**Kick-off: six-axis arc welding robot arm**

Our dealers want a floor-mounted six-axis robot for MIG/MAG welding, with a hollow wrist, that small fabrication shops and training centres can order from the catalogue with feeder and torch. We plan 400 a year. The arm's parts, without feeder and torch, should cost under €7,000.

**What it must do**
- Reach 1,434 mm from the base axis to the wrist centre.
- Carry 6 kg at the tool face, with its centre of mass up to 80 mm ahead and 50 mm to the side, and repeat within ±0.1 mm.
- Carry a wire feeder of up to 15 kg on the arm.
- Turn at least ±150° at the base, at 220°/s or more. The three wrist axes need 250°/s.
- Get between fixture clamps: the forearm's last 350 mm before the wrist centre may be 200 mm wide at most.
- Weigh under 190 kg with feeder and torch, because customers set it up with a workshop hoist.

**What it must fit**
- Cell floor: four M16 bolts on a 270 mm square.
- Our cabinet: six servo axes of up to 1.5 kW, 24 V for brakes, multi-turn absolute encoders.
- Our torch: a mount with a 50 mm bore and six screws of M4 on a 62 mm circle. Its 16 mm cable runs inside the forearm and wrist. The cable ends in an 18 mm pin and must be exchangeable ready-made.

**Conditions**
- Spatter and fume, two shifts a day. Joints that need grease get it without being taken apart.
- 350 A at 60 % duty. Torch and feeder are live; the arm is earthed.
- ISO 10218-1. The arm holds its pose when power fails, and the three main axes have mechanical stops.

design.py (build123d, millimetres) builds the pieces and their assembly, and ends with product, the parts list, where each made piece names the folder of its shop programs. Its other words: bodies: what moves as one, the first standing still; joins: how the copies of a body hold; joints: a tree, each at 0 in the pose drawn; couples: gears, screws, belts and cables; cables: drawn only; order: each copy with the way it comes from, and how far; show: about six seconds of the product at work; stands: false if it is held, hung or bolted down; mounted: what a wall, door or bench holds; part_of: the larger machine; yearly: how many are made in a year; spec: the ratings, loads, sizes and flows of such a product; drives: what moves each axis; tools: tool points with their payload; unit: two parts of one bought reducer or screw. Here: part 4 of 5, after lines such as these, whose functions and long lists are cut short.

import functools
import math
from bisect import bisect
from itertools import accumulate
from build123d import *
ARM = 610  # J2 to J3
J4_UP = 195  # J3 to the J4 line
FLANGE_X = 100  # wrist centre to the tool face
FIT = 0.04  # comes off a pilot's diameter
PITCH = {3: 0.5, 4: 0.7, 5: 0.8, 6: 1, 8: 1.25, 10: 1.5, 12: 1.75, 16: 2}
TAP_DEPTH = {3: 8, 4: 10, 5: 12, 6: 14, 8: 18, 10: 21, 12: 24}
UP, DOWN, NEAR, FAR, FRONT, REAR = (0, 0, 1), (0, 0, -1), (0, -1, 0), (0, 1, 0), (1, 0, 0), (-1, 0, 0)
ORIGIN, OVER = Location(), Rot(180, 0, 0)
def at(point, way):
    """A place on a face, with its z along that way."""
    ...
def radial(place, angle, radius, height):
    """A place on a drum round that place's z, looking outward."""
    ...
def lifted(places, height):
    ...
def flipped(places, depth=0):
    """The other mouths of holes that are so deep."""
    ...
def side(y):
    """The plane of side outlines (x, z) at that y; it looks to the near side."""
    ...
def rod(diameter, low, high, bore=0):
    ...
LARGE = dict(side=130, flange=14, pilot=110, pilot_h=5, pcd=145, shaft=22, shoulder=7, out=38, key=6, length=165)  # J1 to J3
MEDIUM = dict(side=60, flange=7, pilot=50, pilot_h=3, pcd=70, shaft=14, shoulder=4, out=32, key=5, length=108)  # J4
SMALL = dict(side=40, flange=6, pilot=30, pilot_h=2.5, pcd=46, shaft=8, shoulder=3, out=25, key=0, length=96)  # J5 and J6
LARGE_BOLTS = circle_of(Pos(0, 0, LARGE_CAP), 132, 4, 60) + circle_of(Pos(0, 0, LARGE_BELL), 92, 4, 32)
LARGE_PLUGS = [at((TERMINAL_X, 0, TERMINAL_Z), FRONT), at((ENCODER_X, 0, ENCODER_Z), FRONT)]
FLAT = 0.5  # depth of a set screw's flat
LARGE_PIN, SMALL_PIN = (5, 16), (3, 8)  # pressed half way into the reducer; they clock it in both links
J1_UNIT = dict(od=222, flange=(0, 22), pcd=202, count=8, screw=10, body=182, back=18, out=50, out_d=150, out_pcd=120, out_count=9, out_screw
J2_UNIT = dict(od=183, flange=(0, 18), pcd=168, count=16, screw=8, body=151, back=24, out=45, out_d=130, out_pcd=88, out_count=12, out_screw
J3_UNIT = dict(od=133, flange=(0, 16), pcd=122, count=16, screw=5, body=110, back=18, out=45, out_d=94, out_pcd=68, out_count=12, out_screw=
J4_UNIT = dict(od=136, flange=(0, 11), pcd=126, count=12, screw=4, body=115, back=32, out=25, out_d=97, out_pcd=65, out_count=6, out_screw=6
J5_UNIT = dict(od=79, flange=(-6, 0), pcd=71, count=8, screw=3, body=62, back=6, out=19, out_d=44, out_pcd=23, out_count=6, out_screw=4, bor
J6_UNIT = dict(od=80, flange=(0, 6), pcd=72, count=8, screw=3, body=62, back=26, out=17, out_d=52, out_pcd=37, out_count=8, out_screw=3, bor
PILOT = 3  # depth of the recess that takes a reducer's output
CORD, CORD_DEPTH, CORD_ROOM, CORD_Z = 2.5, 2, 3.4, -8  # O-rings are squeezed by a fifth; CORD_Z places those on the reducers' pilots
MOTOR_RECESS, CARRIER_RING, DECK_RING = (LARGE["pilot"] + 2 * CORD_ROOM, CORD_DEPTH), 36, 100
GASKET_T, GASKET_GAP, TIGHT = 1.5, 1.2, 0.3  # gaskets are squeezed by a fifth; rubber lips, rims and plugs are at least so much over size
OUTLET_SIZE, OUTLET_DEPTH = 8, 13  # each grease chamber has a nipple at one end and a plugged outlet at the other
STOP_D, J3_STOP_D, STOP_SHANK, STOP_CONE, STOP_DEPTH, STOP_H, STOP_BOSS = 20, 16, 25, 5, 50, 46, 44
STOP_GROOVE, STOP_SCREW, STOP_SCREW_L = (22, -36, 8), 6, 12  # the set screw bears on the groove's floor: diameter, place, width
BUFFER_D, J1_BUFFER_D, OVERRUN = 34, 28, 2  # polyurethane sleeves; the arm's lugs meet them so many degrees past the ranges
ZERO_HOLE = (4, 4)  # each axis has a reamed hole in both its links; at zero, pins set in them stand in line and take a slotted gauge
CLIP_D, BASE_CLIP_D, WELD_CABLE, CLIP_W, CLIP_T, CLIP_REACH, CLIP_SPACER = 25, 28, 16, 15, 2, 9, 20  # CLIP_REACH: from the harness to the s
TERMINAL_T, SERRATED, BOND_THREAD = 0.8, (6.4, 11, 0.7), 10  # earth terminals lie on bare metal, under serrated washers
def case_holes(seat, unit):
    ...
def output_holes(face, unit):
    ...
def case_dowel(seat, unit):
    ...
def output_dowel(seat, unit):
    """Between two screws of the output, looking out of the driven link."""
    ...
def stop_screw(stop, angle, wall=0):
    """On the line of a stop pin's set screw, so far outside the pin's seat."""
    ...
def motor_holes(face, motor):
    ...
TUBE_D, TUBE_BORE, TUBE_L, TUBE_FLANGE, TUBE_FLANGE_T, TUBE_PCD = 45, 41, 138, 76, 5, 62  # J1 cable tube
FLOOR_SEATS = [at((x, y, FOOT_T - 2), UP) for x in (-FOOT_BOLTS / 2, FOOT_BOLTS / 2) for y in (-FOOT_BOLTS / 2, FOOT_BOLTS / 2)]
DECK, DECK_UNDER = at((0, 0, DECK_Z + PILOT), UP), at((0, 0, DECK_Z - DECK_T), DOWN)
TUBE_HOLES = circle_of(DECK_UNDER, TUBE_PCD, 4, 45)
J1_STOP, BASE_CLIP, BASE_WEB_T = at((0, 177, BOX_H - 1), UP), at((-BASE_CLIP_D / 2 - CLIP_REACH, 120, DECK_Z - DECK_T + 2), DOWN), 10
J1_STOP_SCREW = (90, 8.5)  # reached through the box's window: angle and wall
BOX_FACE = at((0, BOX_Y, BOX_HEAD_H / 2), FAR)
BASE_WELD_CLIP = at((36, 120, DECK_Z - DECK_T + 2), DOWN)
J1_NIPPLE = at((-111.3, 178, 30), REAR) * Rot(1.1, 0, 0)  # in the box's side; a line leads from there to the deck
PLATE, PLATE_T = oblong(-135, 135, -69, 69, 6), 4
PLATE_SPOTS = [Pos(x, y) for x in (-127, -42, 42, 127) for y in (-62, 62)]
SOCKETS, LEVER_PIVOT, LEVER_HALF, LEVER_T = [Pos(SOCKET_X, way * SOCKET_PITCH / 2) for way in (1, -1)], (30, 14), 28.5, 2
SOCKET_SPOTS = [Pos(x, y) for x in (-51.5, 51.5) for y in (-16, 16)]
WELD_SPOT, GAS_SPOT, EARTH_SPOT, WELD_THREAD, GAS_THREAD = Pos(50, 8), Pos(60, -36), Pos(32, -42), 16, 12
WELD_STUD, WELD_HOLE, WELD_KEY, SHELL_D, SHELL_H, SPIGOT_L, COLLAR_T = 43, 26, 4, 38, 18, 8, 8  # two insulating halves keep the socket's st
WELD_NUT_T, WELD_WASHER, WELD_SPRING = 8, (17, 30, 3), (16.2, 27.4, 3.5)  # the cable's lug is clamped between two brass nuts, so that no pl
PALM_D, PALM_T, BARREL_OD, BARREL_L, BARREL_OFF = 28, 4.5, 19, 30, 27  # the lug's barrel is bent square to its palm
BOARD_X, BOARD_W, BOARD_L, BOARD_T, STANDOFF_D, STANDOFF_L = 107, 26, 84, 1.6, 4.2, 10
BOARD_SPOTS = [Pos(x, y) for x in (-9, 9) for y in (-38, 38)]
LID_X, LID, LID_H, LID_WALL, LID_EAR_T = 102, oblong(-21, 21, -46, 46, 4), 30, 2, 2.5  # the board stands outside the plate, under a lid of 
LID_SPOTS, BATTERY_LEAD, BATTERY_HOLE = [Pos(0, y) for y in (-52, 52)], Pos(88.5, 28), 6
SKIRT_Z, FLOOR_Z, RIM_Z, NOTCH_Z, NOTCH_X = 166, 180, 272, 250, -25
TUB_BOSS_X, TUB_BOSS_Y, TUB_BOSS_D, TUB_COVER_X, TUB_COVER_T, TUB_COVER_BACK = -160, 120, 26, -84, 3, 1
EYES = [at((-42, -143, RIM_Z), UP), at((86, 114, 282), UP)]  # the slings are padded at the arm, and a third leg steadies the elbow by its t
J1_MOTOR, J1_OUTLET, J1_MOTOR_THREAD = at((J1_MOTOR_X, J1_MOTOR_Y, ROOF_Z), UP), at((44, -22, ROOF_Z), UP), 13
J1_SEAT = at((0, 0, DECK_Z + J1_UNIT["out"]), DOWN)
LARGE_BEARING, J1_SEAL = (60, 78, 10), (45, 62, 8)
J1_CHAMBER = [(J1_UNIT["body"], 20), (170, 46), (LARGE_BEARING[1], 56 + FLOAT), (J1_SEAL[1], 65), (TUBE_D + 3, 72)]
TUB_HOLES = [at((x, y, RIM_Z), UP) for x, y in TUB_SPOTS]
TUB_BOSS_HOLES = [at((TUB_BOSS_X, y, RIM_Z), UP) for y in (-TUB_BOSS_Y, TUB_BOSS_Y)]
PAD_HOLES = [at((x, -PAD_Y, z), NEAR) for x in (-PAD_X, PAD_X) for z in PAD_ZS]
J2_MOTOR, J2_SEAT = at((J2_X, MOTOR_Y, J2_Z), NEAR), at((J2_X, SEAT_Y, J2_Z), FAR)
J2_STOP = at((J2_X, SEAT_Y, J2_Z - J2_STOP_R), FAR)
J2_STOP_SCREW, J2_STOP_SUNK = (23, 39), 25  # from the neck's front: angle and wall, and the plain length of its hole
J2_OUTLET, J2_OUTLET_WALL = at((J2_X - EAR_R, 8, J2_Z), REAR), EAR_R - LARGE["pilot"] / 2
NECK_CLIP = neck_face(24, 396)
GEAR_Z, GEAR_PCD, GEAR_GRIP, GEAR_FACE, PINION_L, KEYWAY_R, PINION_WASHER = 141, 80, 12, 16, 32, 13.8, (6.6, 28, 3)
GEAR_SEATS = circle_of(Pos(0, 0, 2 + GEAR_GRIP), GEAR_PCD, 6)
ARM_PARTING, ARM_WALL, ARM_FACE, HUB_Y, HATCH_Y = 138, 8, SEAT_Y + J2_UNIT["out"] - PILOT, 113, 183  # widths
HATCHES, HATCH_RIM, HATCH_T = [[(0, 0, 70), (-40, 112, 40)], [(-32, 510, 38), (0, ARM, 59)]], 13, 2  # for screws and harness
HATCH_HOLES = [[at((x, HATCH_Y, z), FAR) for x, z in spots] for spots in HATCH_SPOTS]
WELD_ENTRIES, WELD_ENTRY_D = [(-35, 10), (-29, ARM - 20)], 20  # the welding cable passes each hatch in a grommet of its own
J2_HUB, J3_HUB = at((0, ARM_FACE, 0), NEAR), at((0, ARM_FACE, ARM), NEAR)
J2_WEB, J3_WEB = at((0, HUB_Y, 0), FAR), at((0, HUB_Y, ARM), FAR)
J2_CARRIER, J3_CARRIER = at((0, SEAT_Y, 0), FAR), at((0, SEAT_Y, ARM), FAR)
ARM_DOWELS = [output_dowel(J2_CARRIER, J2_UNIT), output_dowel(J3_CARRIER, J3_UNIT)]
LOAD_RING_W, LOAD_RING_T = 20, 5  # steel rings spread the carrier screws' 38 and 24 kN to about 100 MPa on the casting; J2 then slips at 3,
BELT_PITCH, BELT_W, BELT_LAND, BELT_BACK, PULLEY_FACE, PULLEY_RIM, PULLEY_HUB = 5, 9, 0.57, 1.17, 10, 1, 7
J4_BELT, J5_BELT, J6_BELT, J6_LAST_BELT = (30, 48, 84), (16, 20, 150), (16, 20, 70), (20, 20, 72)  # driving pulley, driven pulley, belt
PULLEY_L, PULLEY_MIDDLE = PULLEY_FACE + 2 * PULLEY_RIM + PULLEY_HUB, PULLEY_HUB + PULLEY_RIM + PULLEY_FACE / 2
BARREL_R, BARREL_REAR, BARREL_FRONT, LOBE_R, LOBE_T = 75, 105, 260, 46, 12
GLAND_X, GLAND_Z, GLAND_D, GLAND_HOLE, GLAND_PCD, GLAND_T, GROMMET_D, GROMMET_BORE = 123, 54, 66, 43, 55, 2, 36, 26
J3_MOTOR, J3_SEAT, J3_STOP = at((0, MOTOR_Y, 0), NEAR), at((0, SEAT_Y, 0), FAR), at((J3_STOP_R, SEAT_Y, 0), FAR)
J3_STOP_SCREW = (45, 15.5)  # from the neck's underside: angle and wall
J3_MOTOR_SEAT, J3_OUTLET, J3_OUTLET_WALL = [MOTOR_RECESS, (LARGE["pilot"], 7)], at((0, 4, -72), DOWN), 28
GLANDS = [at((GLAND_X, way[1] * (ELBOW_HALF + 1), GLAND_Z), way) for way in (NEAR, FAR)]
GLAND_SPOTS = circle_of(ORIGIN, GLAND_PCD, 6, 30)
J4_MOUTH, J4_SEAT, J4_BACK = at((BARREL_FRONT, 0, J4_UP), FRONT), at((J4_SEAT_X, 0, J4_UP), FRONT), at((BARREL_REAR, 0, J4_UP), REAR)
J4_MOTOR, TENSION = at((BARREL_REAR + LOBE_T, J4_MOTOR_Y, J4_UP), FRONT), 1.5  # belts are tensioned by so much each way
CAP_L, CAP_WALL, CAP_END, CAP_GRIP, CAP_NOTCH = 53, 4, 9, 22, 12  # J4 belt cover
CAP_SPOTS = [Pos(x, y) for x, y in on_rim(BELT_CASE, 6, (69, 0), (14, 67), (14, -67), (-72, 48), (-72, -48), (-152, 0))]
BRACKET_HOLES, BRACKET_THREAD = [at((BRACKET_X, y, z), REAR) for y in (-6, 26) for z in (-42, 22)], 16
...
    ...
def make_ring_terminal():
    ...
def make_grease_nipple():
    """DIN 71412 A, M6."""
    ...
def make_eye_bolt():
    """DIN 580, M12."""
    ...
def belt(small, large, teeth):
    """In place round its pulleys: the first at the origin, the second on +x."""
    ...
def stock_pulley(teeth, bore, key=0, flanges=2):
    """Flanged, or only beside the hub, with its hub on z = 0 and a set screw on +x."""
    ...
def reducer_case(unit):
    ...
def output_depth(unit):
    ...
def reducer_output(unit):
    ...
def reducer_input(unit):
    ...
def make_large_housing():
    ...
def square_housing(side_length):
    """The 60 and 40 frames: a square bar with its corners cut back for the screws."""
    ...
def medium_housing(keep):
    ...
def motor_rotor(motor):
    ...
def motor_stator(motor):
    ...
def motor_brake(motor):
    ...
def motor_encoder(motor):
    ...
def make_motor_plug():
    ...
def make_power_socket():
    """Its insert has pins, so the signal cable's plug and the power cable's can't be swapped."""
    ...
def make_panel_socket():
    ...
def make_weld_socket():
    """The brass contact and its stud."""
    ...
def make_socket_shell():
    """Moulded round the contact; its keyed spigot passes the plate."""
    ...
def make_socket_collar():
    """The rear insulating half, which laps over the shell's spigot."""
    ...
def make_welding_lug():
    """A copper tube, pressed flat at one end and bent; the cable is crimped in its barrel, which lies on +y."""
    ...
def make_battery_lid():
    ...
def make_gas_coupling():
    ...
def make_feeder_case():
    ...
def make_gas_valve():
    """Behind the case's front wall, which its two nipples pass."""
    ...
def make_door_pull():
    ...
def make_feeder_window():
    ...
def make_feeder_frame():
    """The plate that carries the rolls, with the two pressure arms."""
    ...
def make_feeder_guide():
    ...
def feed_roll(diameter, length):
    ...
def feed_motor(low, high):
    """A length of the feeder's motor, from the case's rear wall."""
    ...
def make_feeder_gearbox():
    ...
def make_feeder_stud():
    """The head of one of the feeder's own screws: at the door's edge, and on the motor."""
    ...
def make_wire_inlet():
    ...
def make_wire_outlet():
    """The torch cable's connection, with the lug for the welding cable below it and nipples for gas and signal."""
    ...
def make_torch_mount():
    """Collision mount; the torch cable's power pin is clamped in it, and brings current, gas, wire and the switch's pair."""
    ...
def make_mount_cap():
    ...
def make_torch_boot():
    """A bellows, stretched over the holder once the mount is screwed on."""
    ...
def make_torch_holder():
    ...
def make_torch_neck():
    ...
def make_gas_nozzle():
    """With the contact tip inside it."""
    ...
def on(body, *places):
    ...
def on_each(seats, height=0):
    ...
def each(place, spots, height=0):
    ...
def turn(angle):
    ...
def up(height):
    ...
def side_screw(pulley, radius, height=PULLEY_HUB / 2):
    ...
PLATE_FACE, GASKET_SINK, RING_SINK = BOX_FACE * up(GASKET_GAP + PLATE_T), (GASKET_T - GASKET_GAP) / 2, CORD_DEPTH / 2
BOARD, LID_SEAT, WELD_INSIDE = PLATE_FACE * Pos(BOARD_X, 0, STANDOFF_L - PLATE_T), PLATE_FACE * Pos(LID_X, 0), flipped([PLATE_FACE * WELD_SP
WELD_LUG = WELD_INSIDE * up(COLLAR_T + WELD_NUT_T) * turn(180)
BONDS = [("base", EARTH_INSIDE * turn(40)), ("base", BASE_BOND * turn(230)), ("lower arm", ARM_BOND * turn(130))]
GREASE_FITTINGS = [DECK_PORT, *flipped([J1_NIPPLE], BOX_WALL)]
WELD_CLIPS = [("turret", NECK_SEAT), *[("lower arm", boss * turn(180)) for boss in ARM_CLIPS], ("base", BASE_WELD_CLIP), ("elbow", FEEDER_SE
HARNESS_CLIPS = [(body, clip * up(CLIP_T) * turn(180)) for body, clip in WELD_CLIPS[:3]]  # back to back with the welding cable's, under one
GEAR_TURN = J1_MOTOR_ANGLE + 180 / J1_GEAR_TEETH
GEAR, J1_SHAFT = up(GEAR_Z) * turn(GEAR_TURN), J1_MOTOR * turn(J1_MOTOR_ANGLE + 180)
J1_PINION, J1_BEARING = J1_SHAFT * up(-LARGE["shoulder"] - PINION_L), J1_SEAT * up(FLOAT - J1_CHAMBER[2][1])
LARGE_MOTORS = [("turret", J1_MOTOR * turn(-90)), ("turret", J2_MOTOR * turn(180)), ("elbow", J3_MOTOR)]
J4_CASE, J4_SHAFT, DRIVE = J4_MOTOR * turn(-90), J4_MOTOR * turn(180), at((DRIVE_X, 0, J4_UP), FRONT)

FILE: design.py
J4_DRIVER, J4_PULLEY, J4_BEARING = J4_SHAFT * up(-LOBE_T - 1) * OVER, DRIVE * up(-J4_PULLEY_GRIP), DRIVE * up(DRIVE_RING[0])
CAP_FACE, UNION = J4_BACK * up(CAP_L + 1), J4_BACK * UNION_SPOT * up(CAP_L) * turn(90)
J5_LINE, J6_LINE, J5_SHAFT = J5_MOTOR * turn(-J5_SLOPE), J6_MOTOR * turn(180 + J6_SLOPE), J5_SEAT * turn(-J5_SLOPE)
J5_DRIVER, J5_PULLEY, J6_DRIVER = J5_LINE * up(7), J5_SHAFT * up(7), J6_LINE * up(IDLER_Z + PULLEY_L - 1) * OVER
SMALL_MOTORS = [J5_MOTOR * OVER, J6_MOTOR * OVER]
WHEEL, MITRE_SHAFT = at((0, 0, 0), FRONT), at((0, 0, 0), FAR) * turn(9.5 * 360 / MITRE_TEETH)
J6_PULLEY, TOOL = MITRE_SHAFT * up(SHAFT_END - PULLEY_L), at((FLANGE_X, 0, 0), FRONT)
SHAFT_BEARINGS, IDLER_BEARINGS = [TRUNNION * up(-9), TRUNNION * up(14)], [IDLER * up(IDLER_Z), IDLER * up(IDLER_Z + TWIN_L - IDLER_BEARING[2])]
FEED_DRIVE, INLET, OUTLET = at((FEEDER_REAR, *FEED_MOTOR[:2]), REAR), at((FEEDER_REAR, 0, J4_UP), REAR), at((FEEDER_FRONT, 0, J4_UP), FRONT)
FEEDER_STUDS = [radial(at((0, FEEDER_NEAR + 8, FEEDER_LOW + 8), FRONT), 210, 8, -161), radial(FEED_DRIVE, 115, FEED_MOTOR[2] / 2, 39)]
COVER_INSIDE = COVER_Y - COVER_WALL

PLACES = {
    "Base": on("base", ORIGIN),
    "Floor washer": on("base", FLOOR_SEATS),
    "Floor bolt": on("base", lifted(FLOOR_SEATS, 3)),
    "Stop pin": on("base", J1_STOP) + on("turret", J2_STOP),
    "J3 stop pin": on("elbow", J3_STOP),
    "Stop set screw": on_each([(body, stop_screw(stop, angle)) for body, stop, (angle, _) in (("base", J1_STOP, J1_STOP_SCREW), ("turret", J2_STOP, J2_STOP_SCREW), ("elbow", J3_STOP, J3_STOP_SCREW))],
                              STOP_SCREW_L - (STOP_SHANK - STOP_GROOVE[0]) / 2),
    "J1 buffer": on("base", J1_STOP),
    "Stop buffer": on("turret", J2_STOP),
    "J3 buffer": on("elbow", J3_STOP),
    "Deck O-ring": on("base", DECK * up(-PILOT - RING_SINK)),
    "Tube O-ring": on("base", DECK_UNDER * up(-RING_SINK)),
    "Base clip": on("base", BASE_CLIP),
    "Welding cable clip": on_each(WELD_CLIPS),
    "Clip screw": on("base", lifted([BASE_CLIP, BASE_WELD_CLIP], CLIP_T)) + on_each(HARNESS_CLIPS[1:], CLIP_T),
    "Grease fitting": on("base", GREASE_FITTINGS),
    "Cable tube": on("base", DECK_UNDER * OVER),
    "Cable tube screw": on("base", lifted(TUBE_HOLES, TUBE_FLANGE_T)),
    "Plate gasket": on("base", BOX_FACE * up(-GASKET_SINK)),
    "Connector plate": on("base", BOX_FACE * up(GASKET_GAP)),
    "Connector plate screw": on("base", each(PLATE_FACE, PLATE_SPOTS)),
    "Power socket": on("base", PLATE_FACE * SOCKETS[0]),
    "Panel socket": on("base", PLATE_FACE * SOCKETS[1]),
    "Panel socket screw": on("base", *[each(PLATE_FACE * socket, SOCKET_SPOTS, 5) for socket in SOCKETS]),
    "Welding socket": on("base", PLATE_FACE * WELD_SPOT),
    "Socket collar": on("base", WELD_INSIDE),
    "Welding socket nut": on("base", WELD_INSIDE * up(COLLAR_T), WELD_LUG * up(PALM_T + WELD_WASHER[2] + WELD_SPRING[2])),
    "Welding lug": on("base", WELD_LUG),
    "Lug washer": on("base", WELD_LUG * up(PALM_T)),
    "Lug spring washer": on("base", WELD_LUG * up(PALM_T + WELD_WASHER[2])),
    "Gas coupling": on("base", PLATE_FACE * GAS_SPOT),
    "Gas coupling nut": on("base", flipped([PLATE_FACE * GAS_SPOT], PLATE_T)),
    "Earth screw": on("base", PLATE_FACE * EARTH_SPOT),
    "Earth terminal": on_each(BONDS),
    "Serrated washer": on_each(BONDS, TERMINAL_T),
    "Earth nut": on_each(BONDS[:1], TERMINAL_T + SERRATED[2]),
    "Bonding screw": on_each(BONDS[1:], TERMINAL_T + SERRATED[2]),
    "Standoff": on("base", each(BOARD, BOARD_SPOTS, -STANDOFF_L)),
    "Battery board": on("base", BOARD),
    "Board screw": on("base", each(BOARD, BOARD_SPOTS, BOARD_T)),
    "Battery grommet": on("base", PLATE_FACE * BATTERY_LEAD),
    "Battery lid": on("base", LID_SEAT),
    "Lid screw": on("base", each(LID_SEAT, LID_SPOTS, LID_EAR_T)),
    "Large dowel": on_each([("turret", case_dowel(J1_SEAT, J1_UNIT)), ("base", output_dowel(J1_SEAT, J1_UNIT)), ("turret", case_dowel(J2_SEAT, J2_UNIT)), ("lower arm", ARM_DOWELS[0]),
                            ("elbow", case_dowel(J3_SEAT, J3_UNIT)), ("lower arm", ARM_DOWELS[1]), ("elbow", case_dowel(J4_SEAT, J4_UNIT)), ("forearm", output_dowel(J4_OUTPUT, J4_UNIT))], -LARGE_PIN[1] / 2),
    "Small dowel": on_each([("forearm", case_dowel(J5_SEAT, J5_UNIT)), ("wrist", output_dowel(J5_OUTPUT, J5_UNIT)), ("wrist", case_dowel(J6_SEAT, J6_UNIT)), ("flange", J6_OUT * FLANGE_DOWEL)], -SMALL_PIN[1] / 2),
    "Zero pin": on_each([("elbow", ELBOW_ZEROS[0]), ("forearm", FOREARM_ZEROS[0])], -ZERO_HOLE[1]),

    "Turret": on("turret", ORIGIN),
    "J1 reducer case": on("turret", J1_SEAT),
    "J1 reducer carrier": on("base", J1_SEAT),
    "J1 reducer input": on("J1 gear", J1_SEAT * turn(-GEAR_TURN)),
    "J1 O-ring": on("turret", J1_SEAT * up(CORD_Z)),
    "J1 case screw": on("turret", lifted(case_holes(J1_SEAT, J1_UNIT), J1_UNIT["flange"][1])),
    "J1 carrier screw": on("base", output_holes(DECK_UNDER, J1_UNIT)),
    "Centre gear": on("J1 gear", GEAR),
    "Centre gear screw": on("J1 gear", each(GEAR, GEAR_SEATS)),
    "Large bearing outer ring": on("turret", J1_BEARING) + on("elbow", J4_BEARING),
    "Large bearing inner ring": on("J1 gear", J1_BEARING) + on("J4 input", J4_BEARING),
    "J1 shaft seal": on("turret", J1_SEAT * up(-J1_CHAMBER[3][1])),
    "Motor pinion": on("J1 rotor", J1_PINION),
    "Pinion washer": on("J1 rotor", J1_PINION * OVER),
    "Pinion screw": on("J1 rotor", J1_PINION * OVER * up(PINION_WASHER[2])),
    "Large motor housing": [copy for body, place in LARGE_MOTORS for copy in on(body, place)],
    "Large motor rotor": on("J1 rotor", J1_SHAFT) + on("J2 rotor", J2_MOTOR) + on("J3 rotor", J3_MOTOR),
    "Large motor bolt": [copy for body, place in LARGE_MOTORS for copy in on(body, each(place, LARGE_BOLTS))],
    "Large motor plug": [copy for body, place in LARGE_MOTORS for copy in on(body, each(place, LARGE_PLUGS))],
    "Large motor screw": [copy for body, place in LARGE_MOTORS for copy in on(body, motor_holes(place * up(LARGE["flange"]), LARGE))],
    "Motor O-ring": [copy for body, place in LARGE_MOTORS for copy in on(body, place * up(-RING_SINK))],
    "Grease nipple": on("base", J1_NIPPLE) + on("lower arm", J2_WEB, J3_WEB) + on("wrist", WRIST_NIPPLE),
    "Grease plug": on("turret", lifted([J1_OUTLET, J2_OUTLET], -0.5)) + on("elbow", J3_OUTLET * up(-0.5)) + on("wrist", WRIST_OUTLET * up(-0.5)),
    "Clip spacer": on("turret", NECK_CLIP) + on("elbow", FEEDER_CLIP),
    "Harness clip": on_each(HARNESS_CLIPS),
    "Spacer screw": on_each([HARNESS_CLIPS[0], WELD_CLIPS[-1]], CLIP_T),

    "Tub cover": on("turret", up(RIM_Z)),
    "Tub cover screw": on("turret", lifted(TUB_HOLES, TUB_COVER_T)),
    "Boss nut": on("turret", TUB_BOSS_HOLES[0] * up(TUB_COVER_T)),
    "Boss screw": on("turret", TUB_BOSS_HOLES[0] * up(TUB_COVER_T + 12)),
    "Eye bolt": on("turret", [eye * turn(90) for eye in EYES]),
    "Pad washer": on("turret", PAD_HOLES),
    "Pad screw": on("turret", lifted(PAD_HOLES, 1.6)),

    "J2 reducer case": on("turret", J2_SEAT),
    "J2 reducer carrier": on("lower arm", J2_CARRIER),
    "J2 reducer input": on("J2 rotor", J2_SEAT),
    "J2 O-ring": on("turret", J2_SEAT * up(CORD_Z)),
    "J2 case screw": on("turret", lifted(case_holes(J2_SEAT, J2_UNIT), J2_UNIT["flange"][1])),
    "J2 load ring": on("lower arm", J2_WEB),
    "J2 carrier screw": on("lower arm", output_holes(J2_WEB * up(LOAD_RING_T), J2_UNIT)),
    "Draw screw": on("J2 rotor", J2_SEAT * up(J2_UNIT["tip"])) + on("J3 rotor", J3_SEAT * up(J3_UNIT["tip"])),
    "Lower arm": on("lower arm", ORIGIN),
    "Carrier O-ring": on("lower arm", lifted([J2_HUB, J3_HUB], -PILOT - RING_SINK)),
    "Shoulder hatch": on("lower arm", Location(side(HATCH_Y + HATCH_T))),
    "Elbow hatch": on("lower arm", Location(side(HATCH_Y + HATCH_T))),
    "Hatch screw": on("lower arm", lifted(sum(HATCH_HOLES, []), HATCH_T)),
    "Grommet": on("lower arm", [at((0, HATCH_Y, z), FAR) for z in (0, ARM)]) + on("elbow", GLANDS[0]),
    "Welding cable grommet": on("lower arm", [at((x, HATCH_Y, z), FAR) for x, z in WELD_ENTRIES]),

    "Elbow": on("elbow", ORIGIN),
    "J3 reducer case": on("elbow", J3_SEAT),
    "J3 reducer carrier": on("lower arm", J3_CARRIER),
    "J3 reducer input": on("J3 rotor", J3_SEAT),
    "J3 O-ring": on("elbow", J3_SEAT * up(CORD_Z)),
    "J3 case screw": on("elbow", lifted(case_holes(J3_SEAT, J3_UNIT), J3_UNIT["flange"][1])),
    "J3 load ring": on("lower arm", J3_WEB),
    "J3 carrier screw": on("lower arm", output_holes(J3_WEB * up(LOAD_RING_T), J3_UNIT)),
    "Gland plate": on("elbow", GLANDS),
    "Gland screw": on("elbow", *[each(gland, GLAND_SPOTS, GLAND_T) for gland in GLANDS]),
    "Harness grommet": on("elbow", GLANDS[1]),
    "Cable tie": on("elbow", GLANDS[1] * up(GLAND_T + 7.5)),
    "Lead bush": on("elbow", LEAD_HOLE),
    "J4 reducer case": on("elbow", J4_SEAT),
    "J4 reducer output": on("forearm", J4_OUTPUT),
    "J4 reducer input": on("J4 input", J4_SEAT),
    "J4 case screw": on("elbow", lifted(case_holes(J4_SEAT, J4_UNIT), J4_UNIT["flange"][1])),
    "J4 output screw": on("forearm", output_holes(ROOT_SEAT, J4_UNIT)),
    "Drive tube": on("J4 input", DRIVE),
    "Drive tube screw": on("J4 input", each(DRIVE, DRIVE_SEATS)),
    "J4 pulley": on("J4 input", J4_PULLEY),
    "J4 pulley screw": on("J4 input", each(J4_PULLEY, DRIVE_HOLES)),
    "J4 motor front": on("elbow", J4_CASE),
    "J4 motor rotor": on("J4 rotor", J4_SHAFT),
    "J4 motor screw": on("elbow", motor_holes(J4_MOTOR * up(MEDIUM["flange"]), MEDIUM)),
    "Nut bar": on("elbow", flipped([J4_MOTOR * Pos(0, way * NUT_BAR_HALF) for way in (-1, 1)], LOBE_T)),
    "J4 motor pulley": on("J4 rotor", J4_DRIVER),
    "J4 belt": on("elbow", J4_MOTOR * up(-LOBE_T - 1 - PULLEY_MIDDLE)),
    "Belt cover": on("elbow", J4_BACK),
    "Belt cover screw": on("elbow", each(J4_BACK, CAP_SPOTS, CAP_GRIP)),
    "Gas union": on("elbow", UNION),
    "Gas union nut": on("elbow", flipped([UNION], CAP_WALL)),
    "J4 sleeve": on("elbow", CAP_FACE),
    "Sleeve screw": on("elbow", each(CAP_FACE, SLEEVE_SPOTS, SLEEVE_T)),
    "Lip ring": on("elbow", J4_MOUTH),

    "Forearm": on("forearm", ORIGIN),
    "Sleeve bush": on("forearm", ROOT * up(-PILOT - 1) * OVER),
    "Hole plug": on("forearm", lifted(sum(FORK_DRAINS, []), BAY_STOCK)),
    "Lead entry": on("forearm", ORIGIN),
    "Cover gasket": on("forearm", Location(side(GASKET_SINK - FORK_OUT)), Location(side(FORK_OUT + GASKET_T - GASKET_SINK))),
    "Near cover": on("forearm", at((0, -COVER_INSIDE, 0), NEAR)),
    "Far cover": on("forearm", at((0, COVER_INSIDE, 0), FAR)),
    "Cover screw": on("forearm", lifted(sum(COVER_HOLES, []), COVER_INSIDE - FORK_OUT)),
    "Motor plate": on("forearm", J5_MOTOR, J6_MOTOR),
    "Motor plate screw": on("forearm", *[each(motor, MOTOR_PLATE_SPOTS, MOTOR_PLATE_T) for motor in (J5_MOTOR, J6_MOTOR)]),
    "Wrist motor housing": on("forearm", SMALL_MOTORS),
    "Wrist motor rotor": on("J5 rotor", J5_LINE * OVER) + on("J6 rotor", J6_LINE * OVER),
    "Wrist motor screw": on("forearm", *[motor_holes(motor * up(SMALL["flange"]), SMALL) for motor in SMALL_MOTORS]),
    "Wrist motor pulley": on("J5 rotor", J5_DRIVER) + on("J6 rotor", J6_DRIVER),
    "J5 pulley": on("J5 input", J5_PULLEY),
    "Wrist pulley": on("J6 shaft", J6_PULLEY),
    "Pulley set screw": on("J4 rotor", side_screw(J4_DRIVER, 15)) + [copy for body, pulley in (("J5 rotor", J5_DRIVER), ("J6 rotor", J6_DRIVER), ("J5 input", J5_PULLEY), ("J6 shaft", J6_PULLEY))
                                                                     for copy in on(body, side_screw(pulley, SMALL["shaft"] / 2 - FLAT + 6))],
    "J5 belt": on("forearm", J5_DRIVER * up(PULLEY_MIDDLE)),
    "J6 motor belt": on("forearm", J6_DRIVER * up(PULLEY_MIDDLE)),
    "J6 wrist belt": on("forearm", IDLER * up(IDLER_Z + TWIN_L - PULLEY_FACE / 2)),
    "Idler seat": on("forearm", IDLER),
    "Idler seat screw": on("forearm", each(IDLER, IDLER_SPOTS, IDLER_T)),
    "Twin pulley": on("J6 idler", IDLER * up(IDLER_Z)),
    "Idler bearing outer ring": on("J6 idler", IDLER_BEARINGS),
    "Idler bearing inner ring": on("forearm", IDLER_BEARINGS),
    "Idler circlip": on("forearm", IDLER * up(IDLER_GROOVE[1])),
    "J5 reducer case": on("forearm", J5_SEAT * OVER),
    "J5 reducer output": on("wrist", J5_OUTPUT),
    "J5 reducer input": on("J5 input", J5_SHAFT * OVER),
    "J5 case screw": on("forearm", lifted(case_holes(J5_SEAT, J5_UNIT), -J5_UNIT["flange"][0])),
    "J5 output screw": on("wrist", J5_OUT_SEATS),
    "Support cap": on("forearm", SUPPORT_SEAT),
    "Support cap screw": on("forearm", each(SUPPORT_SEAT, SUPPORT_SPOTS, SUPPORT_T)),
    "Support bearing outer ring": on("forearm", SUPPORT_SEAT * up(SUPPORT_T - SUPPORT_BEARING[2])),
    "Support bearing inner ring": on("wrist", at((0, FORK_FLOOR + SUPPORT_T - SUPPORT_BEARING[2], 0), FAR)),

    "Wrist body": on("wrist", ORIGIN),
    "Sealing cap": on("wrist", at((0, SLOT_HALF + CAP_LEDGE, 0), FAR)),
    "Guide seal": on("wrist", WHEEL * up(SLOT_X + GUARD - GUIDE_SEAL[2])),
    "Mitre shaft seal": on("wrist", TRUNNION * OVER),
    "Trunnion O-ring": on("wrist", TRUNNION * up(TRUNNION_GROOVE[1] + TRUNNION_GROOVE[2] / 2)),
    "Mesh shim": on("wrist", TRUNNION_FLOOR),
    "Trunnion": on("wrist", TRUNNION),
    "Trunnion screw": on("wrist", each(TRUNNION, TRUNNION_SPOTS, TRUNNION_T)),
    "Mitre shaft": on("J6 shaft", MITRE_SHAFT),
    "Mitre pinion": on("J6 shaft", MITRE_SHAFT),
    "Shaft bearing outer ring": on("wrist", SHAFT_BEARINGS),
    "Shaft bearing inner ring": on("J6 shaft", SHAFT_BEARINGS),
    "Shaft circlip": on("J6 shaft", MITRE_SHAFT * up(SHAFT_GROOVE[1])),
    "Mitre wheel": on("J6 input", WHEEL),
    "Wheel shim": on("J6 input", WHEEL * up(WHEEL_SHIM_Z)),
    "Wheel set screw": on("J6 input", side_screw(WHEEL, J6_UNIT["stub"][0] / 2 - FLAT + 5, WHEEL_SCREW_Z)),
    "J6 reducer case": on("wrist", J6_SEAT),
    "J6 reducer output": on("flange", J6_SEAT),
    "J6 reducer input": on("J6 input", J6_SEAT),
    "J6 case screw": on("wrist", lifted(case_holes(J6_SEAT, J6_UNIT), J6_UNIT["flange"][1])),
    "Front plate": on("wrist", J6_MOUTH),
    "Front plate screw": on("wrist", each(J6_MOUTH, FRONT_SPOTS, FRONT_T)),
    "Guide tube": on("flange", J6_OUT),
    "Guide liner": on("flange", J6_OUT),
    "Tool flange": on("flange", J6_OUT),
    "Tool flange screw": on("flange", output_holes(J6_OUT * up(FLANGE_GRIP), J6_UNIT)),
    "Tool dowel": on("flange", lifted([TOOL * DOWEL_SPOT, TOOL * MOUNT_DOWEL_SPOT * up(ADAPTER_T)], -DOWEL[1] / 2)),
    "Torch adapter": on("flange", TOOL),
    "Mount bush": on("flange", each(TOOL, TOOL_SPOTS, MOUNT_FOOT)),
    "Mount washer": on("flange", each(TOOL, TOOL_SPOTS, MOUNT_FOOT + CUP_FLOOR)),
    "Adapter screw": on("flange", each(TOOL, TOOL_SPOTS, MOUNT_FOOT + CUP_FLOOR + CUP_WASHER[2])),
    "Mount cap": on("flange", each(TOOL, TOOL_SPOTS, MOUNT_FOOT + CUP_H)),
    "Torch mount": on("flange", TOOL),
    "Torch diffuser": on("flange", TOOL * NECK_END),
    "Torch set screw": on("flange", each(TOOL, TORCH_SCREWS, 16)),

    "Feeder bracket": on("elbow", ORIGIN),
    "Bracket screw": on("elbow", lifted(BRACKET_HOLES, BRACKET_T)),
    "Feeder insulator": on("elbow", ORIGIN),
    "Insulator screw": on("elbow", lifted(INSULATOR_HOLES, INSULATOR_T)),
    "Feeder bush": on("elbow", lifted(FEEDER_HOLES, INSULATOR_T + BRACKET_T)),
    "Feeder washer": on("elbow", lifted(FEEDER_HOLES, INSULATOR_T + BRACKET_T + FEEDER_BUSH[4])),
    "Feeder screw": on("elbow", lifted(FEEDER_HOLES, INSULATOR_T + BRACKET_T + FEEDER_BUSH[4] + 1.6)),
    "Feeder case": on("elbow", ORIGIN),
    "Feed roll": on("elbow", [at((x, 8, z), NEAR) for x, z in FEED_ROLLS]),
    "Pressure roll": on("elbow", [at((x, 6, z), NEAR) for x, z in PRESSURE_ROLLS]),
    "Feed gear": on("elbow", at((FEED_GEAR[0], 8, FEED_GEAR[1]), NEAR)),
    "Feeder gearbox": on("elbow", FEED_DRIVE),
    "Feeder stud": on("elbow", FEEDER_STUDS),
    "Wire inlet": on("elbow", INLET),
    "Wire outlet": on("elbow", OUTLET),
}
for first, others in {  # pieces that share an origin
    "Welding socket": ("Socket shell",), "Large motor housing": ("Large motor stator", "Large motor brake", "Large motor encoder"),
    "J4 motor front": ("J4 motor rear", "J4 motor stator", "J4 motor brake", "J4 motor encoder"),
    "Wrist motor housing": ("Wrist motor stator", "Wrist motor brake", "Wrist motor encoder"),
    "Torch mount": ("Torch boot", "Torch holder", "Torch collar", "Torch neck", "Power pin"), "Torch diffuser": ("Gas nozzle",),
    "Feeder case": ("Feeder window", "Door pull", "Feeder frame", "Feeder guide", "Gas valve"), "Feeder gearbox": ("Feeder motor",), "Wire outlet": ("Cable ferrule",),
}.items():
    PLACES.update({name: PLACES[first] for name in others})


def copies(name, piece):
    return [place * piece for _, place in PLACES[name]]


if __name__ == "__main__":
    assembly = Compound(children=[
        *copies("Base", make_base()),  # Base
        *copies("Floor washer", washer(17, 30, 3)),  # Floor washer
        *copies("Floor bolt", screw(16, 50)),  # Floor bolt
        *copies("Stop pin", make_stop_pin()),  # Stop pin
        *copies("J3 stop pin", make_j3_stop_pin()),  # J3 stop pin
        *copies("Stop set screw", set_screw(STOP_SCREW, STOP_SCREW_L)),  # Stop set screw
        *copies("Stop buffer", rod(BUFFER_D, 0, STOP_H, STOP_D - TIGHT)),  # Stop buffer
        *copies("J3 buffer", rod(BUFFER_D, 0, STOP_H, J3_STOP_D - TIGHT)),  # J3 buffer
        *copies("J1 buffer", rod(J1_BUFFER_D, 0, STOP_H, STOP_D - TIGHT)),  # J1 buffer
        *copies("Deck O-ring", o_ring(DECK_RING)),  # Deck O-ring
        *copies("Tube O-ring", o_ring(TUBE_D)),  # Tube O-ring
        *copies("Base clip", p_clip(BASE_CLIP_D)),  # Base clip
        *copies("Welding cable clip", p_clip(WELD_CABLE)),  # Welding cable clip
        *copies("Clip screw", screw(6, 16)),  # Clip screw
        *copies("Grease fitting", hose_fitting(6, 5, UNION_OUT)),  # Grease fitting
        *copies("Cable tube", make_cable_tube()),  # Cable tube
        *copies("Cable tube screw", screw(5, 12)),  # Cable tube screw
        *copies("Plate gasket", make_plate_gasket()),  # Plate gasket
        *copies("Connector plate", make_connector_plate()),  # Connector plate
        *copies("Connector plate screw", screw(5, 12)),  # Connector plate screw
        *copies("Power socket", make_power_socket()),  # Power socket
        *copies("Panel socket", make_panel_socket()),  # Panel socket
        *copies("Panel socket screw", screw(4, 10)),  # Panel socket screw
        *copies("Welding socket", make_weld_socket()),  # Welding socket
        *copies("Socket shell", make_socket_shell()),  # Socket shell
        *copies("Socket collar", make_socket_collar()),  # Socket collar
        *copies("Welding socket nut", nut(WELD_THREAD, 24, WELD_NUT_T)),  # Welding socket nut
        *copies("Welding lug", make_welding_lug()),  # Welding lug
        *copies("Lug washer", washer(*WELD_WASHER)),  # Lug washer
        *copies("Lug spring washer", washer(*WELD_SPRING)),  # Lug spring washer
        *copies("Gas coupling", make_gas_coupling()),  # Gas coupling
        *copies("Gas coupling nut", nut(GAS_THREAD, 18, 6)),  # Gas coupling nut
        *copies("Earth screw", screw(6, 12)),  # Earth screw
        *copies("Earth terminal", make_ring_terminal()),  # Earth terminal
        *copies("Serrated washer", washer(*SERRATED)),  # Serrated washer
        *copies("Bonding screw", screw(6, 10)),  # Bonding screw
        *copies("Earth nut", nut(6, 10, 5.2)),  # Earth nut
        *copies("Standoff", rod(STANDOFF_D, 0, STANDOFF_L, 3)),  # Standoff
        *copies("Battery board", make_battery_board()),  # Battery board
        *copies("Board screw", screw(3, 6)),  # Board screw
        *copies("Battery grommet", make_battery_grommet()),  # Battery grommet
        *copies("Battery lid", make_battery_lid()),  # Battery lid
        *copies("Lid screw", screw(4, 6)),  # Lid screw
        *copies("Large dowel", diamond_pin(LARGE_PIN)),  # Large dowel
        *copies("Small dowel", diamond_pin(SMALL_PIN)),  # Small dowel
        *copies("Zero pin", dowel((ZERO_HOLE[0], 6))),  # Zero pin
        *copies("Turret", make_turret()),  # Turret
        *copies("J1 reducer case", reducer_case(J1_UNIT)),  # J1 reducer case
        *copies("J1 reducer carrier", reducer_output(J1_UNIT)),  # J1 reducer carrier
        *copies("J1 reducer input", reducer_input(J1_UNIT)),  # J1 reducer input
        *copies("J1 O-ring", o_ring(J1_UNIT["body"] - 2 * CORD_DEPTH)),  # J1 O-ring
        *copies("J1 case screw", screw(10, 40)),  # J1 case screw
        *copies("J1 carrier screw", screw(10, 35)),  # J1 carrier screw
        *copies("Centre gear", make_centre_gear()),  # Centre gear
        *copies("Centre gear screw", screw(5, 20)),  # Centre gear screw
        *copies("Large bearing outer ring", bearing_ring(LARGE_BEARING, True)),  # Large bearing outer ring
        *copies("Large bearing inner ring", bearing_ring(LARGE_BEARING, False)),  # Large bearing inner ring
        *copies("J1 shaft seal", make_shaft_seal()),  # J1 shaft seal
        *copies("Motor pinion", make_motor_pinion()),  # Motor pinion
        *copies("Pinion washer", make_pinion_washer()),  # Pinion washer
        *copies("Pinion screw", screw(6, 16)),  # Pinion screw
        *copies("Large motor housing", make_large_housing()),  # Large motor housing
        *copies("Large motor stator", motor_stator(LARGE)),  # Large motor stator
        *copies("Large motor rotor", motor_rotor(LARGE)),  # Large motor rotor
        *copies("Large motor brake", motor_brake(LARGE)),  # Large motor brake
        *copies("Large motor encoder", motor_encoder(LARGE)),  # Large motor encoder
        *copies("Large motor bolt", screw(4, 8)),  # Large motor bolt
        *copies("Large motor plug", make_motor_plug()),  # Large motor plug
        *copies("Large motor screw", screw(8, 25)),  # Large motor screw
        *copies("Motor O-ring", o_ring(LARGE["pilot"])),  # Motor O-ring
        *copies("Grease nipple", make_grease_nipple()),  # Grease nipple
        *copies("Grease plug", set_screw(OUTLET_SIZE, 10)),  # Grease plug
        *copies("Clip spacer", rod(12, 0, CLIP_SPACER, 6.4)),  # Clip spacer
        *copies("Harness clip", p_clip(CLIP_D)),  # Harness clip
        *copies("Spacer screw", screw(6, 35)),  # Spacer screw
        *copies("Tub cover", make_tub_cover()),  # Tub cover
        *copies("Tub cover screw", screw(4, 10)),  # Tub cover screw
        *copies("Boss nut", nut(8, 13, 6.8)),  # Boss nut
        *copies("Boss screw", screw(8, 30)),  # Boss screw
        *copies("Eye bolt", make_eye_bolt()),  # Eye bolt
        *copies("Pad washer", washer(8.4, 16, 1.6)),  # Pad washer
        *copies("Pad screw", screw(8, 12)),  # Pad screw
        *copies("J2 reducer case", reducer_case(J2_UNIT)),  # J2 reducer case
        *copies("J2 reducer carrier", reducer_output(J2_UNIT)),  # J2 reducer carrier
        *copies("J2 reducer input", reducer_input(J2_UNIT)),  # J2 reducer input
        *copies("J2 O-ring", o_ring(J2_UNIT["body"] - 2 * CORD_DEPTH)),  # J2 O-ring
        *copies("J2 case screw", screw(8, 30)),  # J2 case screw
        *copies("J2 load ring", make_j2_load_ring()),  # J2 load ring
        *copies("J2 carrier screw", screw(10, 40)),  # J2 carrier screw
        *copies("Draw screw", screw(6, 45)),  # Draw screw
        *copies("Lower arm", make_lower_arm()),  # Lower arm
        *copies("Carrier O-ring", o_ring(CARRIER_RING)),  # Carrier O-ring
        *copies("Shoulder hatch", make_shoulder_hatch()),  # Shoulder hatch
        *copies("Elbow hatch", make_elbow_hatch()),  # Elbow hatch
        *copies("Hatch screw", screw(4, 10)),  # Hatch screw
        *copies("Grommet", grommet(GROMMET_BORE)),  # Grommet
        *copies("Welding cable grommet", grommet(WELD_CABLE + 1, hole=WELD_ENTRY_D)),  # Welding cable grommet
        *copies("Elbow", make_elbow()),  # Elbow
        *copies("J3 reducer case", reducer_case(J3_UNIT)),  # J3 reducer case
        *copies("J3 reducer carrier", reducer_output(J3_UNIT)),  # J3 reducer carrier
        *copies("J3 reducer input", reducer_input(J3_UNIT)),  # J3 reducer input
        *copies("J3 O-ring", o_ring(J3_UNIT["body"] - 2 * CORD_DEPTH)),  # J3 O-ring
        *copies("J3 case screw", screw(5, 25)),  # J3 case screw
        *copies("J3 load ring", make_j3_load_ring()),  # J3 load ring
        *copies("J3 carrier screw", screw(8, 35)),  # J3 carrier screw
        *copies("Gland plate", make_gland_plate()),  # Gland plate
        *copies("Gland screw", screw(5, 10)),  # Gland screw
        *copies("Harness grommet", grommet(CLIP_D, 10)),  # Harness grommet
        *copies("Cable tie", make_cable_tie()),  # Cable tie
        *copies("Lead bush", make_lead_bush()),  # Lead bush
        *copies("J4 reducer case", reducer_case(J4_UNIT)),  # J4 reducer case
        *copies("J4 reducer output", reducer_output(J4_UNIT)),  # J4 reducer output
        *copies("J4 reducer input", reducer_input(J4_UNIT)),  # J4 reducer input
        *copies("J4 case screw", screw(4, 20)),  # J4 case screw
        *copies("J4 output screw", screw(6, 25)),  # J4 output screw
        *copies("Drive tube", make_drive_tube()),  # Drive tube
        *copies("Drive tube screw", screw(4, 12)),  # Drive tube screw
        *copies("J4 pulley", make_j4_pulley()),  # J4 pulley
        *copies("J4 pulley screw", screw(4, 25)),  # J4 pulley screw
        *copies("J4 motor front", medium_housing(Keep.BOTTOM)),  # J4 motor front
        *copies("J4 motor rear", medium_housing(Keep.TOP)),  # J4 motor rear
        *copies("J4 motor stator", motor_stator(MEDIUM)),  # J4 motor stator
        *copies("J4 motor rotor", motor_rotor(MEDIUM)),  # J4 motor rotor
        *copies("J4 motor brake", motor_brake(MEDIUM)),  # J4 motor brake
        *copies("J4 motor encoder", motor_encoder(MEDIUM)),  # J4 motor encoder
        *copies("J4 motor screw", screw(5, 25)),  # J4 motor screw
        *copies("Nut bar", make_nut_bar()),  # Nut bar
        *copies("J4 motor pulley", stock_pulley(J4_BELT[0], MEDIUM["shaft"], MEDIUM["key"])),  # J4 motor pulley
        *copies("J4 belt", belt(*J4_BELT)),  # J4 belt
        *copies("Belt cover", make_belt_cover()),  # Belt cover
        *copies("Belt cover screw", screw(4, 30)),  # Belt cover screw
        *copies("Gas union", hose_fitting(UNION_THREAD, UNION_IN, UNION_OUT)),  # Gas union
        *copies("Gas union nut", nut(UNION_THREAD, 13, 4)),  # Gas union nut
        *copies("J4 sleeve", make_j4_sleeve()),  # J4 sleeve
        *copies("Sleeve screw", screw(4, 12)),  # Sleeve screw
        *copies("Lip ring", make_lip_ring()),  # Lip ring
        *copies("Forearm", make_forearm()),  # Forearm
        *copies("Sleeve bush", rod(ROOT_HOLE, 0, BUSH_L, SLEEVE_D + 0.1)),  # Sleeve bush
        *copies("Hole plug", make_hole_plug()),  # Hole plug
        *copies("Lead entry", make_lead_entry()),  # Lead entry
        *copies("Cover gasket", make_cover_gasket()),  # Cover gasket
        *copies("Near cover", make_near_cover()),  # Near cover
        *copies("Far cover", make_far_cover()),  # Far cover
        *copies("Cover screw", screw(4, 16)),  # Cover screw
        *copies("Motor plate", make_motor_plate()),  # Motor plate
        *copies("Motor plate screw", screw(4, 10)),  # Motor plate screw
        *copies("Wrist motor housing", square_housing(SMALL["side"])),  # Wrist motor housing
        *copies("Wrist motor stator", motor_stator(SMALL)),  # Wrist motor stator
        *copies("Wrist motor rotor", motor_rotor(SMALL)),  # Wrist motor rotor
        *copies("Wrist motor brake", motor_brake(SMALL)),  # Wrist motor brake
        *copies("Wrist motor encoder", motor_encoder(SMALL)),  # Wrist motor encoder
        *copies("Wrist motor screw", screw(4, 10)),  # Wrist motor screw
        *copies("Wrist motor pulley", stock_pulley(J5_BELT[0], SMALL["shaft"])),  # Wrist motor pulley
        *copies("J5 pulley", stock_pulley(J5_BELT[1], SMALL["shaft"], flanges=1)),  # J5 pulley
        *copies("Wrist pulley", stock_pulley(J5_BELT[1], SMALL["shaft"])),  # Wrist pulley
        *copies("Pulley set screw", set_screw(4, 6)),  # Pulley set screw
        *copies("J5 belt", belt(*J5_BELT)),  # J5 belt
        *copies("J6 motor belt", belt(*J6_BELT)),  # J6 motor belt
        *copies("J6 wrist belt", belt(*J6_LAST_BELT)),  # J6 wrist belt
        *copies("Idler seat", make_idler_seat()),  # Idler seat
        *copies("Idler seat screw", screw(4, 10)),  # Idler seat screw
        *copies("Twin pulley", make_twin_pulley()),  # Twin pulley

        *copies("Idler bearing outer ring", bearing_ring(IDLER_BEARING, True)),  # Idler bearing outer ring
        *copies("Idler bearing inner ring", bearing_ring(IDLER_BEARING, False)),  # Idler bearing inner ring
        *copies("Idler circlip", circlip(IDLER_GROOVE[0], 0.8, 1.5, 3.2)),  # Idler circlip
        *copies("J5 reducer case", reducer_case(J5_UNIT)),  # J5 reducer case
        *copies("J5 reducer output", reducer_output(J5_UNIT)),  # J5 reducer output
        *copies("J5 reducer input", reducer_input(J5_UNIT)),  # J5 reducer input
        *copies("J5 case screw", screw(3, 12)),  # J5 case screw
        *copies("J5 output screw", screw(4, 25)),  # J5 output screw
        *copies("Support cap", make_support_cap()),  # Support cap
        *copies("Support cap screw", screw(4, 10)),  # Support cap screw
        *copies("Support bearing outer ring", bearing_ring(SUPPORT_BEARING, True)),  # Support bearing outer ring
        *copies("Support bearing inner ring", bearing_ring(SUPPORT_BEARING, False)),  # Support bearing inner ring
        *copies("Wrist body", make_wrist_body()),  # Wrist body
        *copies("Sealing cap", rod(SEAL_CAP_D + 3 * TIGHT, 0, SEAL_CAP_T)),  # Sealing cap
        *copies("Guide seal", slim_seal(*GUIDE_SEAL)),  # Guide seal
        *copies("Mitre shaft seal", slim_seal(*SHAFT_SEAL)),  # Mitre shaft seal
        *copies("Trunnion O-ring", o_ring(TRUNNION_GROOVE[0])),  # Trunnion O-ring
        *copies("Mesh shim", make_mesh_shim()),  # Mesh shim
        *copies("Trunnion", make_trunnion()),  # Trunnion
        *copies("Trunnion screw", screw(4, 12)),  # Trunnion screw
        *copies("Mitre shaft", make_mitre_shaft()),  # Mitre shaft
        *copies("Mitre pinion", make_mitre_pinion()),  # Mitre pinion
        *copies("Shaft bearing outer ring", bearing_ring(PINION_BEARING, True)),  # Shaft bearing outer ring
        *copies("Shaft bearing inner ring", bearing_ring(PINION_BEARING, False)),  # Shaft bearing inner ring
        *copies("Shaft circlip", circlip(SHAFT_GROOVE[0], 1, 1.8, 3.3)),  # Shaft circlip
        *copies("Mitre wheel", make_mitre_wheel()),  # Mitre wheel
        *copies("Wheel shim", washer(*WHEEL_SHIM)),  # Wheel shim
        *copies("Wheel set screw", set_screw(4, 5)),  # Wheel set screw
        *copies("J6 reducer case", reducer_case(J6_UNIT)),  # J6 reducer case
        *copies("J6 reducer output", reducer_output(J6_UNIT)),  # J6 reducer output
        *copies("J6 reducer input", reducer_input(J6_UNIT)),  # J6 reducer input
        *copies("J6 case screw", screw(3, 12)),  # J6 case screw
        *copies("Front plate", make_front_plate()),  # Front plate
        *copies("Front plate screw", button_screw(10)),  # Front plate screw
        *copies("Guide tube", make_guide_tube()),  # Guide tube
        *copies("Guide liner", make_guide_liner()),  # Guide liner
        *copies("Tool flange", make_tool_flange()),  # Tool flange
        *copies("Tool flange screw", screw(3, 16)),  # Tool flange screw
        *copies("Tool dowel", dowel(DOWEL)),  # Tool dowel
        *copies("Torch adapter", make_torch_adapter()),  # Torch adapter
        *copies("Mount bush", make_mount_bush()),  # Mount bush
        *copies("Mount washer", washer(*CUP_WASHER)),  # Mount washer
        *copies("Mount cap", make_mount_cap()),  # Mount cap
        *copies("Adapter screw", screw(4, 30)),  # Adapter screw
        *copies("Torch mount", make_torch_mount()),  # Torch mount
        *copies("Torch boot", make_torch_boot()),  # Torch boot
        *copies("Torch holder", make_torch_holder()),  # Torch holder
        *copies("Torch collar", rod(NECK_D + 3, HOLDER_END, COLLAR_END)),  # Torch collar
        *copies("Torch neck", make_torch_neck()),  # Torch neck
        *copies("Torch diffuser", rod(NECK_D + 1, 0, DIFFUSER_L)),  # Torch diffuser
        *copies("Gas nozzle", make_gas_nozzle()),  # Gas nozzle
        *copies("Power pin", rod(POWER_PIN_D - FIT, *POWER_PIN_ZS, 5)),  # Power pin
        *copies("Torch set screw", set_screw(5, 16)),  # Torch set screw
        *copies("Feeder bracket", make_feeder_bracket()),  # Feeder bracket
        *copies("Bracket screw", screw(8, 20)),  # Bracket screw
        *copies("Feeder insulator", make_feeder_insulator()),  # Feeder insulator
        *copies("Insulator screw", screw(4, 12)),  # Insulator screw
        *copies("Feeder bush", shoulder_bush(*FEEDER_BUSH)),  # Feeder bush
        *copies("Feeder washer", washer(6.4, 12, 1.6)),  # Feeder washer
        *copies("Feeder screw", screw(6, 25)),  # Feeder screw
        *copies("Feeder case", make_feeder_case()),  # Feeder case
        *copies("Feeder window", make_feeder_window()),  # Feeder window
        *copies("Door pull", make_door_pull()),  # Door pull
        *copies("Feeder stud", make_feeder_stud()),  # Feeder stud
        *copies("Feeder frame", make_feeder_frame()),  # Feeder frame
        *copies("Feeder guide", make_feeder_guide()),  # Feeder guide
        *copies("Gas valve", make_gas_valve()),  # Gas valve
        *copies("Feed roll", feed_roll(40, 26)),  # Feed roll
        *copies("Pressure roll", feed_roll(30, 24)),  # Pressure roll
        *copies("Feed gear", feed_roll(32, 16)),  # Feed gear
        *copies("Feeder gearbox", make_feeder_gearbox()),  # Feeder gearbox
        *copies("Feeder motor", feed_motor(GEARBOX_L, FEED_MOTOR[3])),  # Feeder motor
        *copies("Wire inlet", make_wire_inlet()),  # Wire inlet
        *copies("Wire outlet", make_wire_outlet()),  # Wire outlet
        *copies("Cable ferrule", rod(22, 64, 75)),  # Cable ferrule
    ])


# ---- The product ----

def made(material, finish):
    return {"material": material, "finish": finish}


def unit_part(name, material, finish, grams, threads=()):
    return {"bought": name, "material": material, "finish": finish, "grams": grams, **({"threads": list(threads)} if threads else {})}


def threads(places, size, depth, male=False):
    return [{"male": male, "d": size, "pitch": PITCH[size], "from": list(place.position), "to": list((place * up(-depth)).position)} for place in places]


def reducer(axis, name, unit, grams, input_threads=()):
    output = "carrier" if "cycloidal" in name else "output"
    return {f"{axis} reducer case": unit_part(name, "alloy steel", "blackened steel", grams[0]),
            f"{axis} reducer {output}": unit_part(name, "alloy steel", "bright steel", grams[1], threads(output_holes(up(unit["out"]), unit), unit["out_screw"], output_depth(unit))),
            f"{axis} reducer input": unit_part(name, "alloy steel", "ground steel", grams[2], input_threads)}


def servo(part, name, grams, shaft_threads=()):
    return {f"{part} stator": unit_part(name, "electrical steel and copper", "copper", grams[0]), f"{part} rotor": unit_part(name, "steel", "bright steel", grams[1], shaft_threads),
            f"{part} brake": unit_part(name, "steel", "zinc steel", grams[2]), f"{part} encoder": unit_part(name, "FR4", "green plastic", grams[3])}


def bearing(part, name, grams):
    return {f"{part} {ring} ring": unit_part(name, "bearing steel", "ground steel", grams / 2) for ring in ("outer", "inner")}


def toothed_belt(teeth):
    return {**rubber_part(f"timing belt round-tooth 5 mm, 9 wide, endless, {teeth * BELT_PITCH} long, {teeth} teeth", round(0.15 * teeth)), "flexible": True}


def rubber_part(name, grams):
    return unit_part(name, "rubber", "black rubber", grams)


def harness_clip(diameter, grams):
    return unit_part(f"rubber-lined steel pipe clip DIN 3016, {diameter} x {CLIP_W}, M6", "steel", "zinc steel", grams)


def toothed_pulley(teeth, motor, grams, kind=""):
    hub = motor["shaft"] / 2 + 6 + motor["key"] / 2
    return unit_part(f"timing pulley HTD 5M, {teeth} teeth, 9 mm belt, bore {motor['shaft']}{kind}", "aluminium", "aluminium", grams, threads([side_screw(ORIGIN, hub)], 4, 6))


YELLOW, IRON_CASTING, ALLOY_CASTING, SHEET = "#e3c000 paint", "ductile iron", "aluminium A356", "mild steel S235"  # the foundry solution treats and ages the alloy castings to T6 before they are milled
LARGE_NAME = "AC servo motor, 130 frame, 1.5 kW, 4.8 N m, 5000 rpm, 24 V brake of 12 N m, 17-bit absolute encoder"
MEDIUM_NAME = "AC servo motor, 60 frame, 400 W, 1.27 N m, 6000 rpm, 24 V brake of 1.3 N m, 17-bit absolute encoder"
SMALL_NAME = "AC servo motor, 40 frame, 100 W, 0.32 N m, 6000 rpm, 24 V brake of 0.32 N m, 17-bit absolute encoder"
TORCH_NAME, FEEDER_NAME = "robot MIG torch 350 A, air-cooled, with collision mount", "four-roll MIG feeder unit with gear motor, 24 V 80 W"  # the feeder holds the gas valve
SOCKET_NAME = "insulated welding panel socket, 50 to 70 mm2, 400 A"
MITRE_NAME = f"mitre gear, module {MITRE_MODULE}, {MITRE_TEETH} teeth, case-hardened, teeth ground to ISO 17485 grade 6"
MADE = {
    "Base": made(IRON_CASTING, YELLOW), "Turret": {**made(IRON_CASTING, YELLOW), "threads": threads(TUB_BOSS_HOLES, 8, TAP_DEPTH[8])},
    **{name: made(ALLOY_CASTING, YELLOW) for name in ("Lower arm", "Elbow", "Belt cover", "Forearm", "Near cover", "Far cover", "Wrist body")},
    **{name: made(SHEET, YELLOW) for name in ("Tub cover", "Shoulder hatch", "Elbow hatch", "Connector plate")},
    **{name: made(SHEET, "zinc steel") for name in ("Gland plate", "Motor plate", "Front plate", "Pinion washer")},
    "Feeder bracket": made("structural steel S355", "#2b3036 paint"), "Battery board": made("FR4", "green plastic"),
    **{name: made("rubber NBR", "black rubber") for name in ("Plate gasket", "Cover gasket")},
    **{name: made("case-hardening steel 16MnCr5", "ground steel") for name in ("Centre gear", "Motor pinion")},
    **{name: made("alloy steel 42CrMo4", "bright steel") for name in ("Mitre shaft", "J3 stop pin", "Tool flange")},
    **{name: made("steel C45", "bright steel") for name in ("Cable tube", "Trunnion", "Idler seat")},
    "Drive tube": made("steel C45", "bright steel"), **{name: made("aluminium 6061-T6", "aluminium") for name in ("J4 pulley", "Twin pulley", "Support cap")},
    "J4 sleeve": made("acetal (POM)", "black plastic"), "Guide tube": made("steel C45", "bright steel"), "Torch adapter": made("phenolic laminate", "dark grey plastic"),
    "Nut bar": made(SHEET, "zinc steel"), "Stop pin": made("alloy steel 42CrMo4", "bright steel"), "Feeder insulator": made("phenolic laminate", "dark grey plastic"),
    **{name: made("structural steel S355", "zinc steel") for name in ("J2 load ring", "J3 load ring")},
    "Mount bush": made("phenolic laminate", "dark grey plastic"), "Mesh shim": made("stainless steel 304", "bright steel"),
}
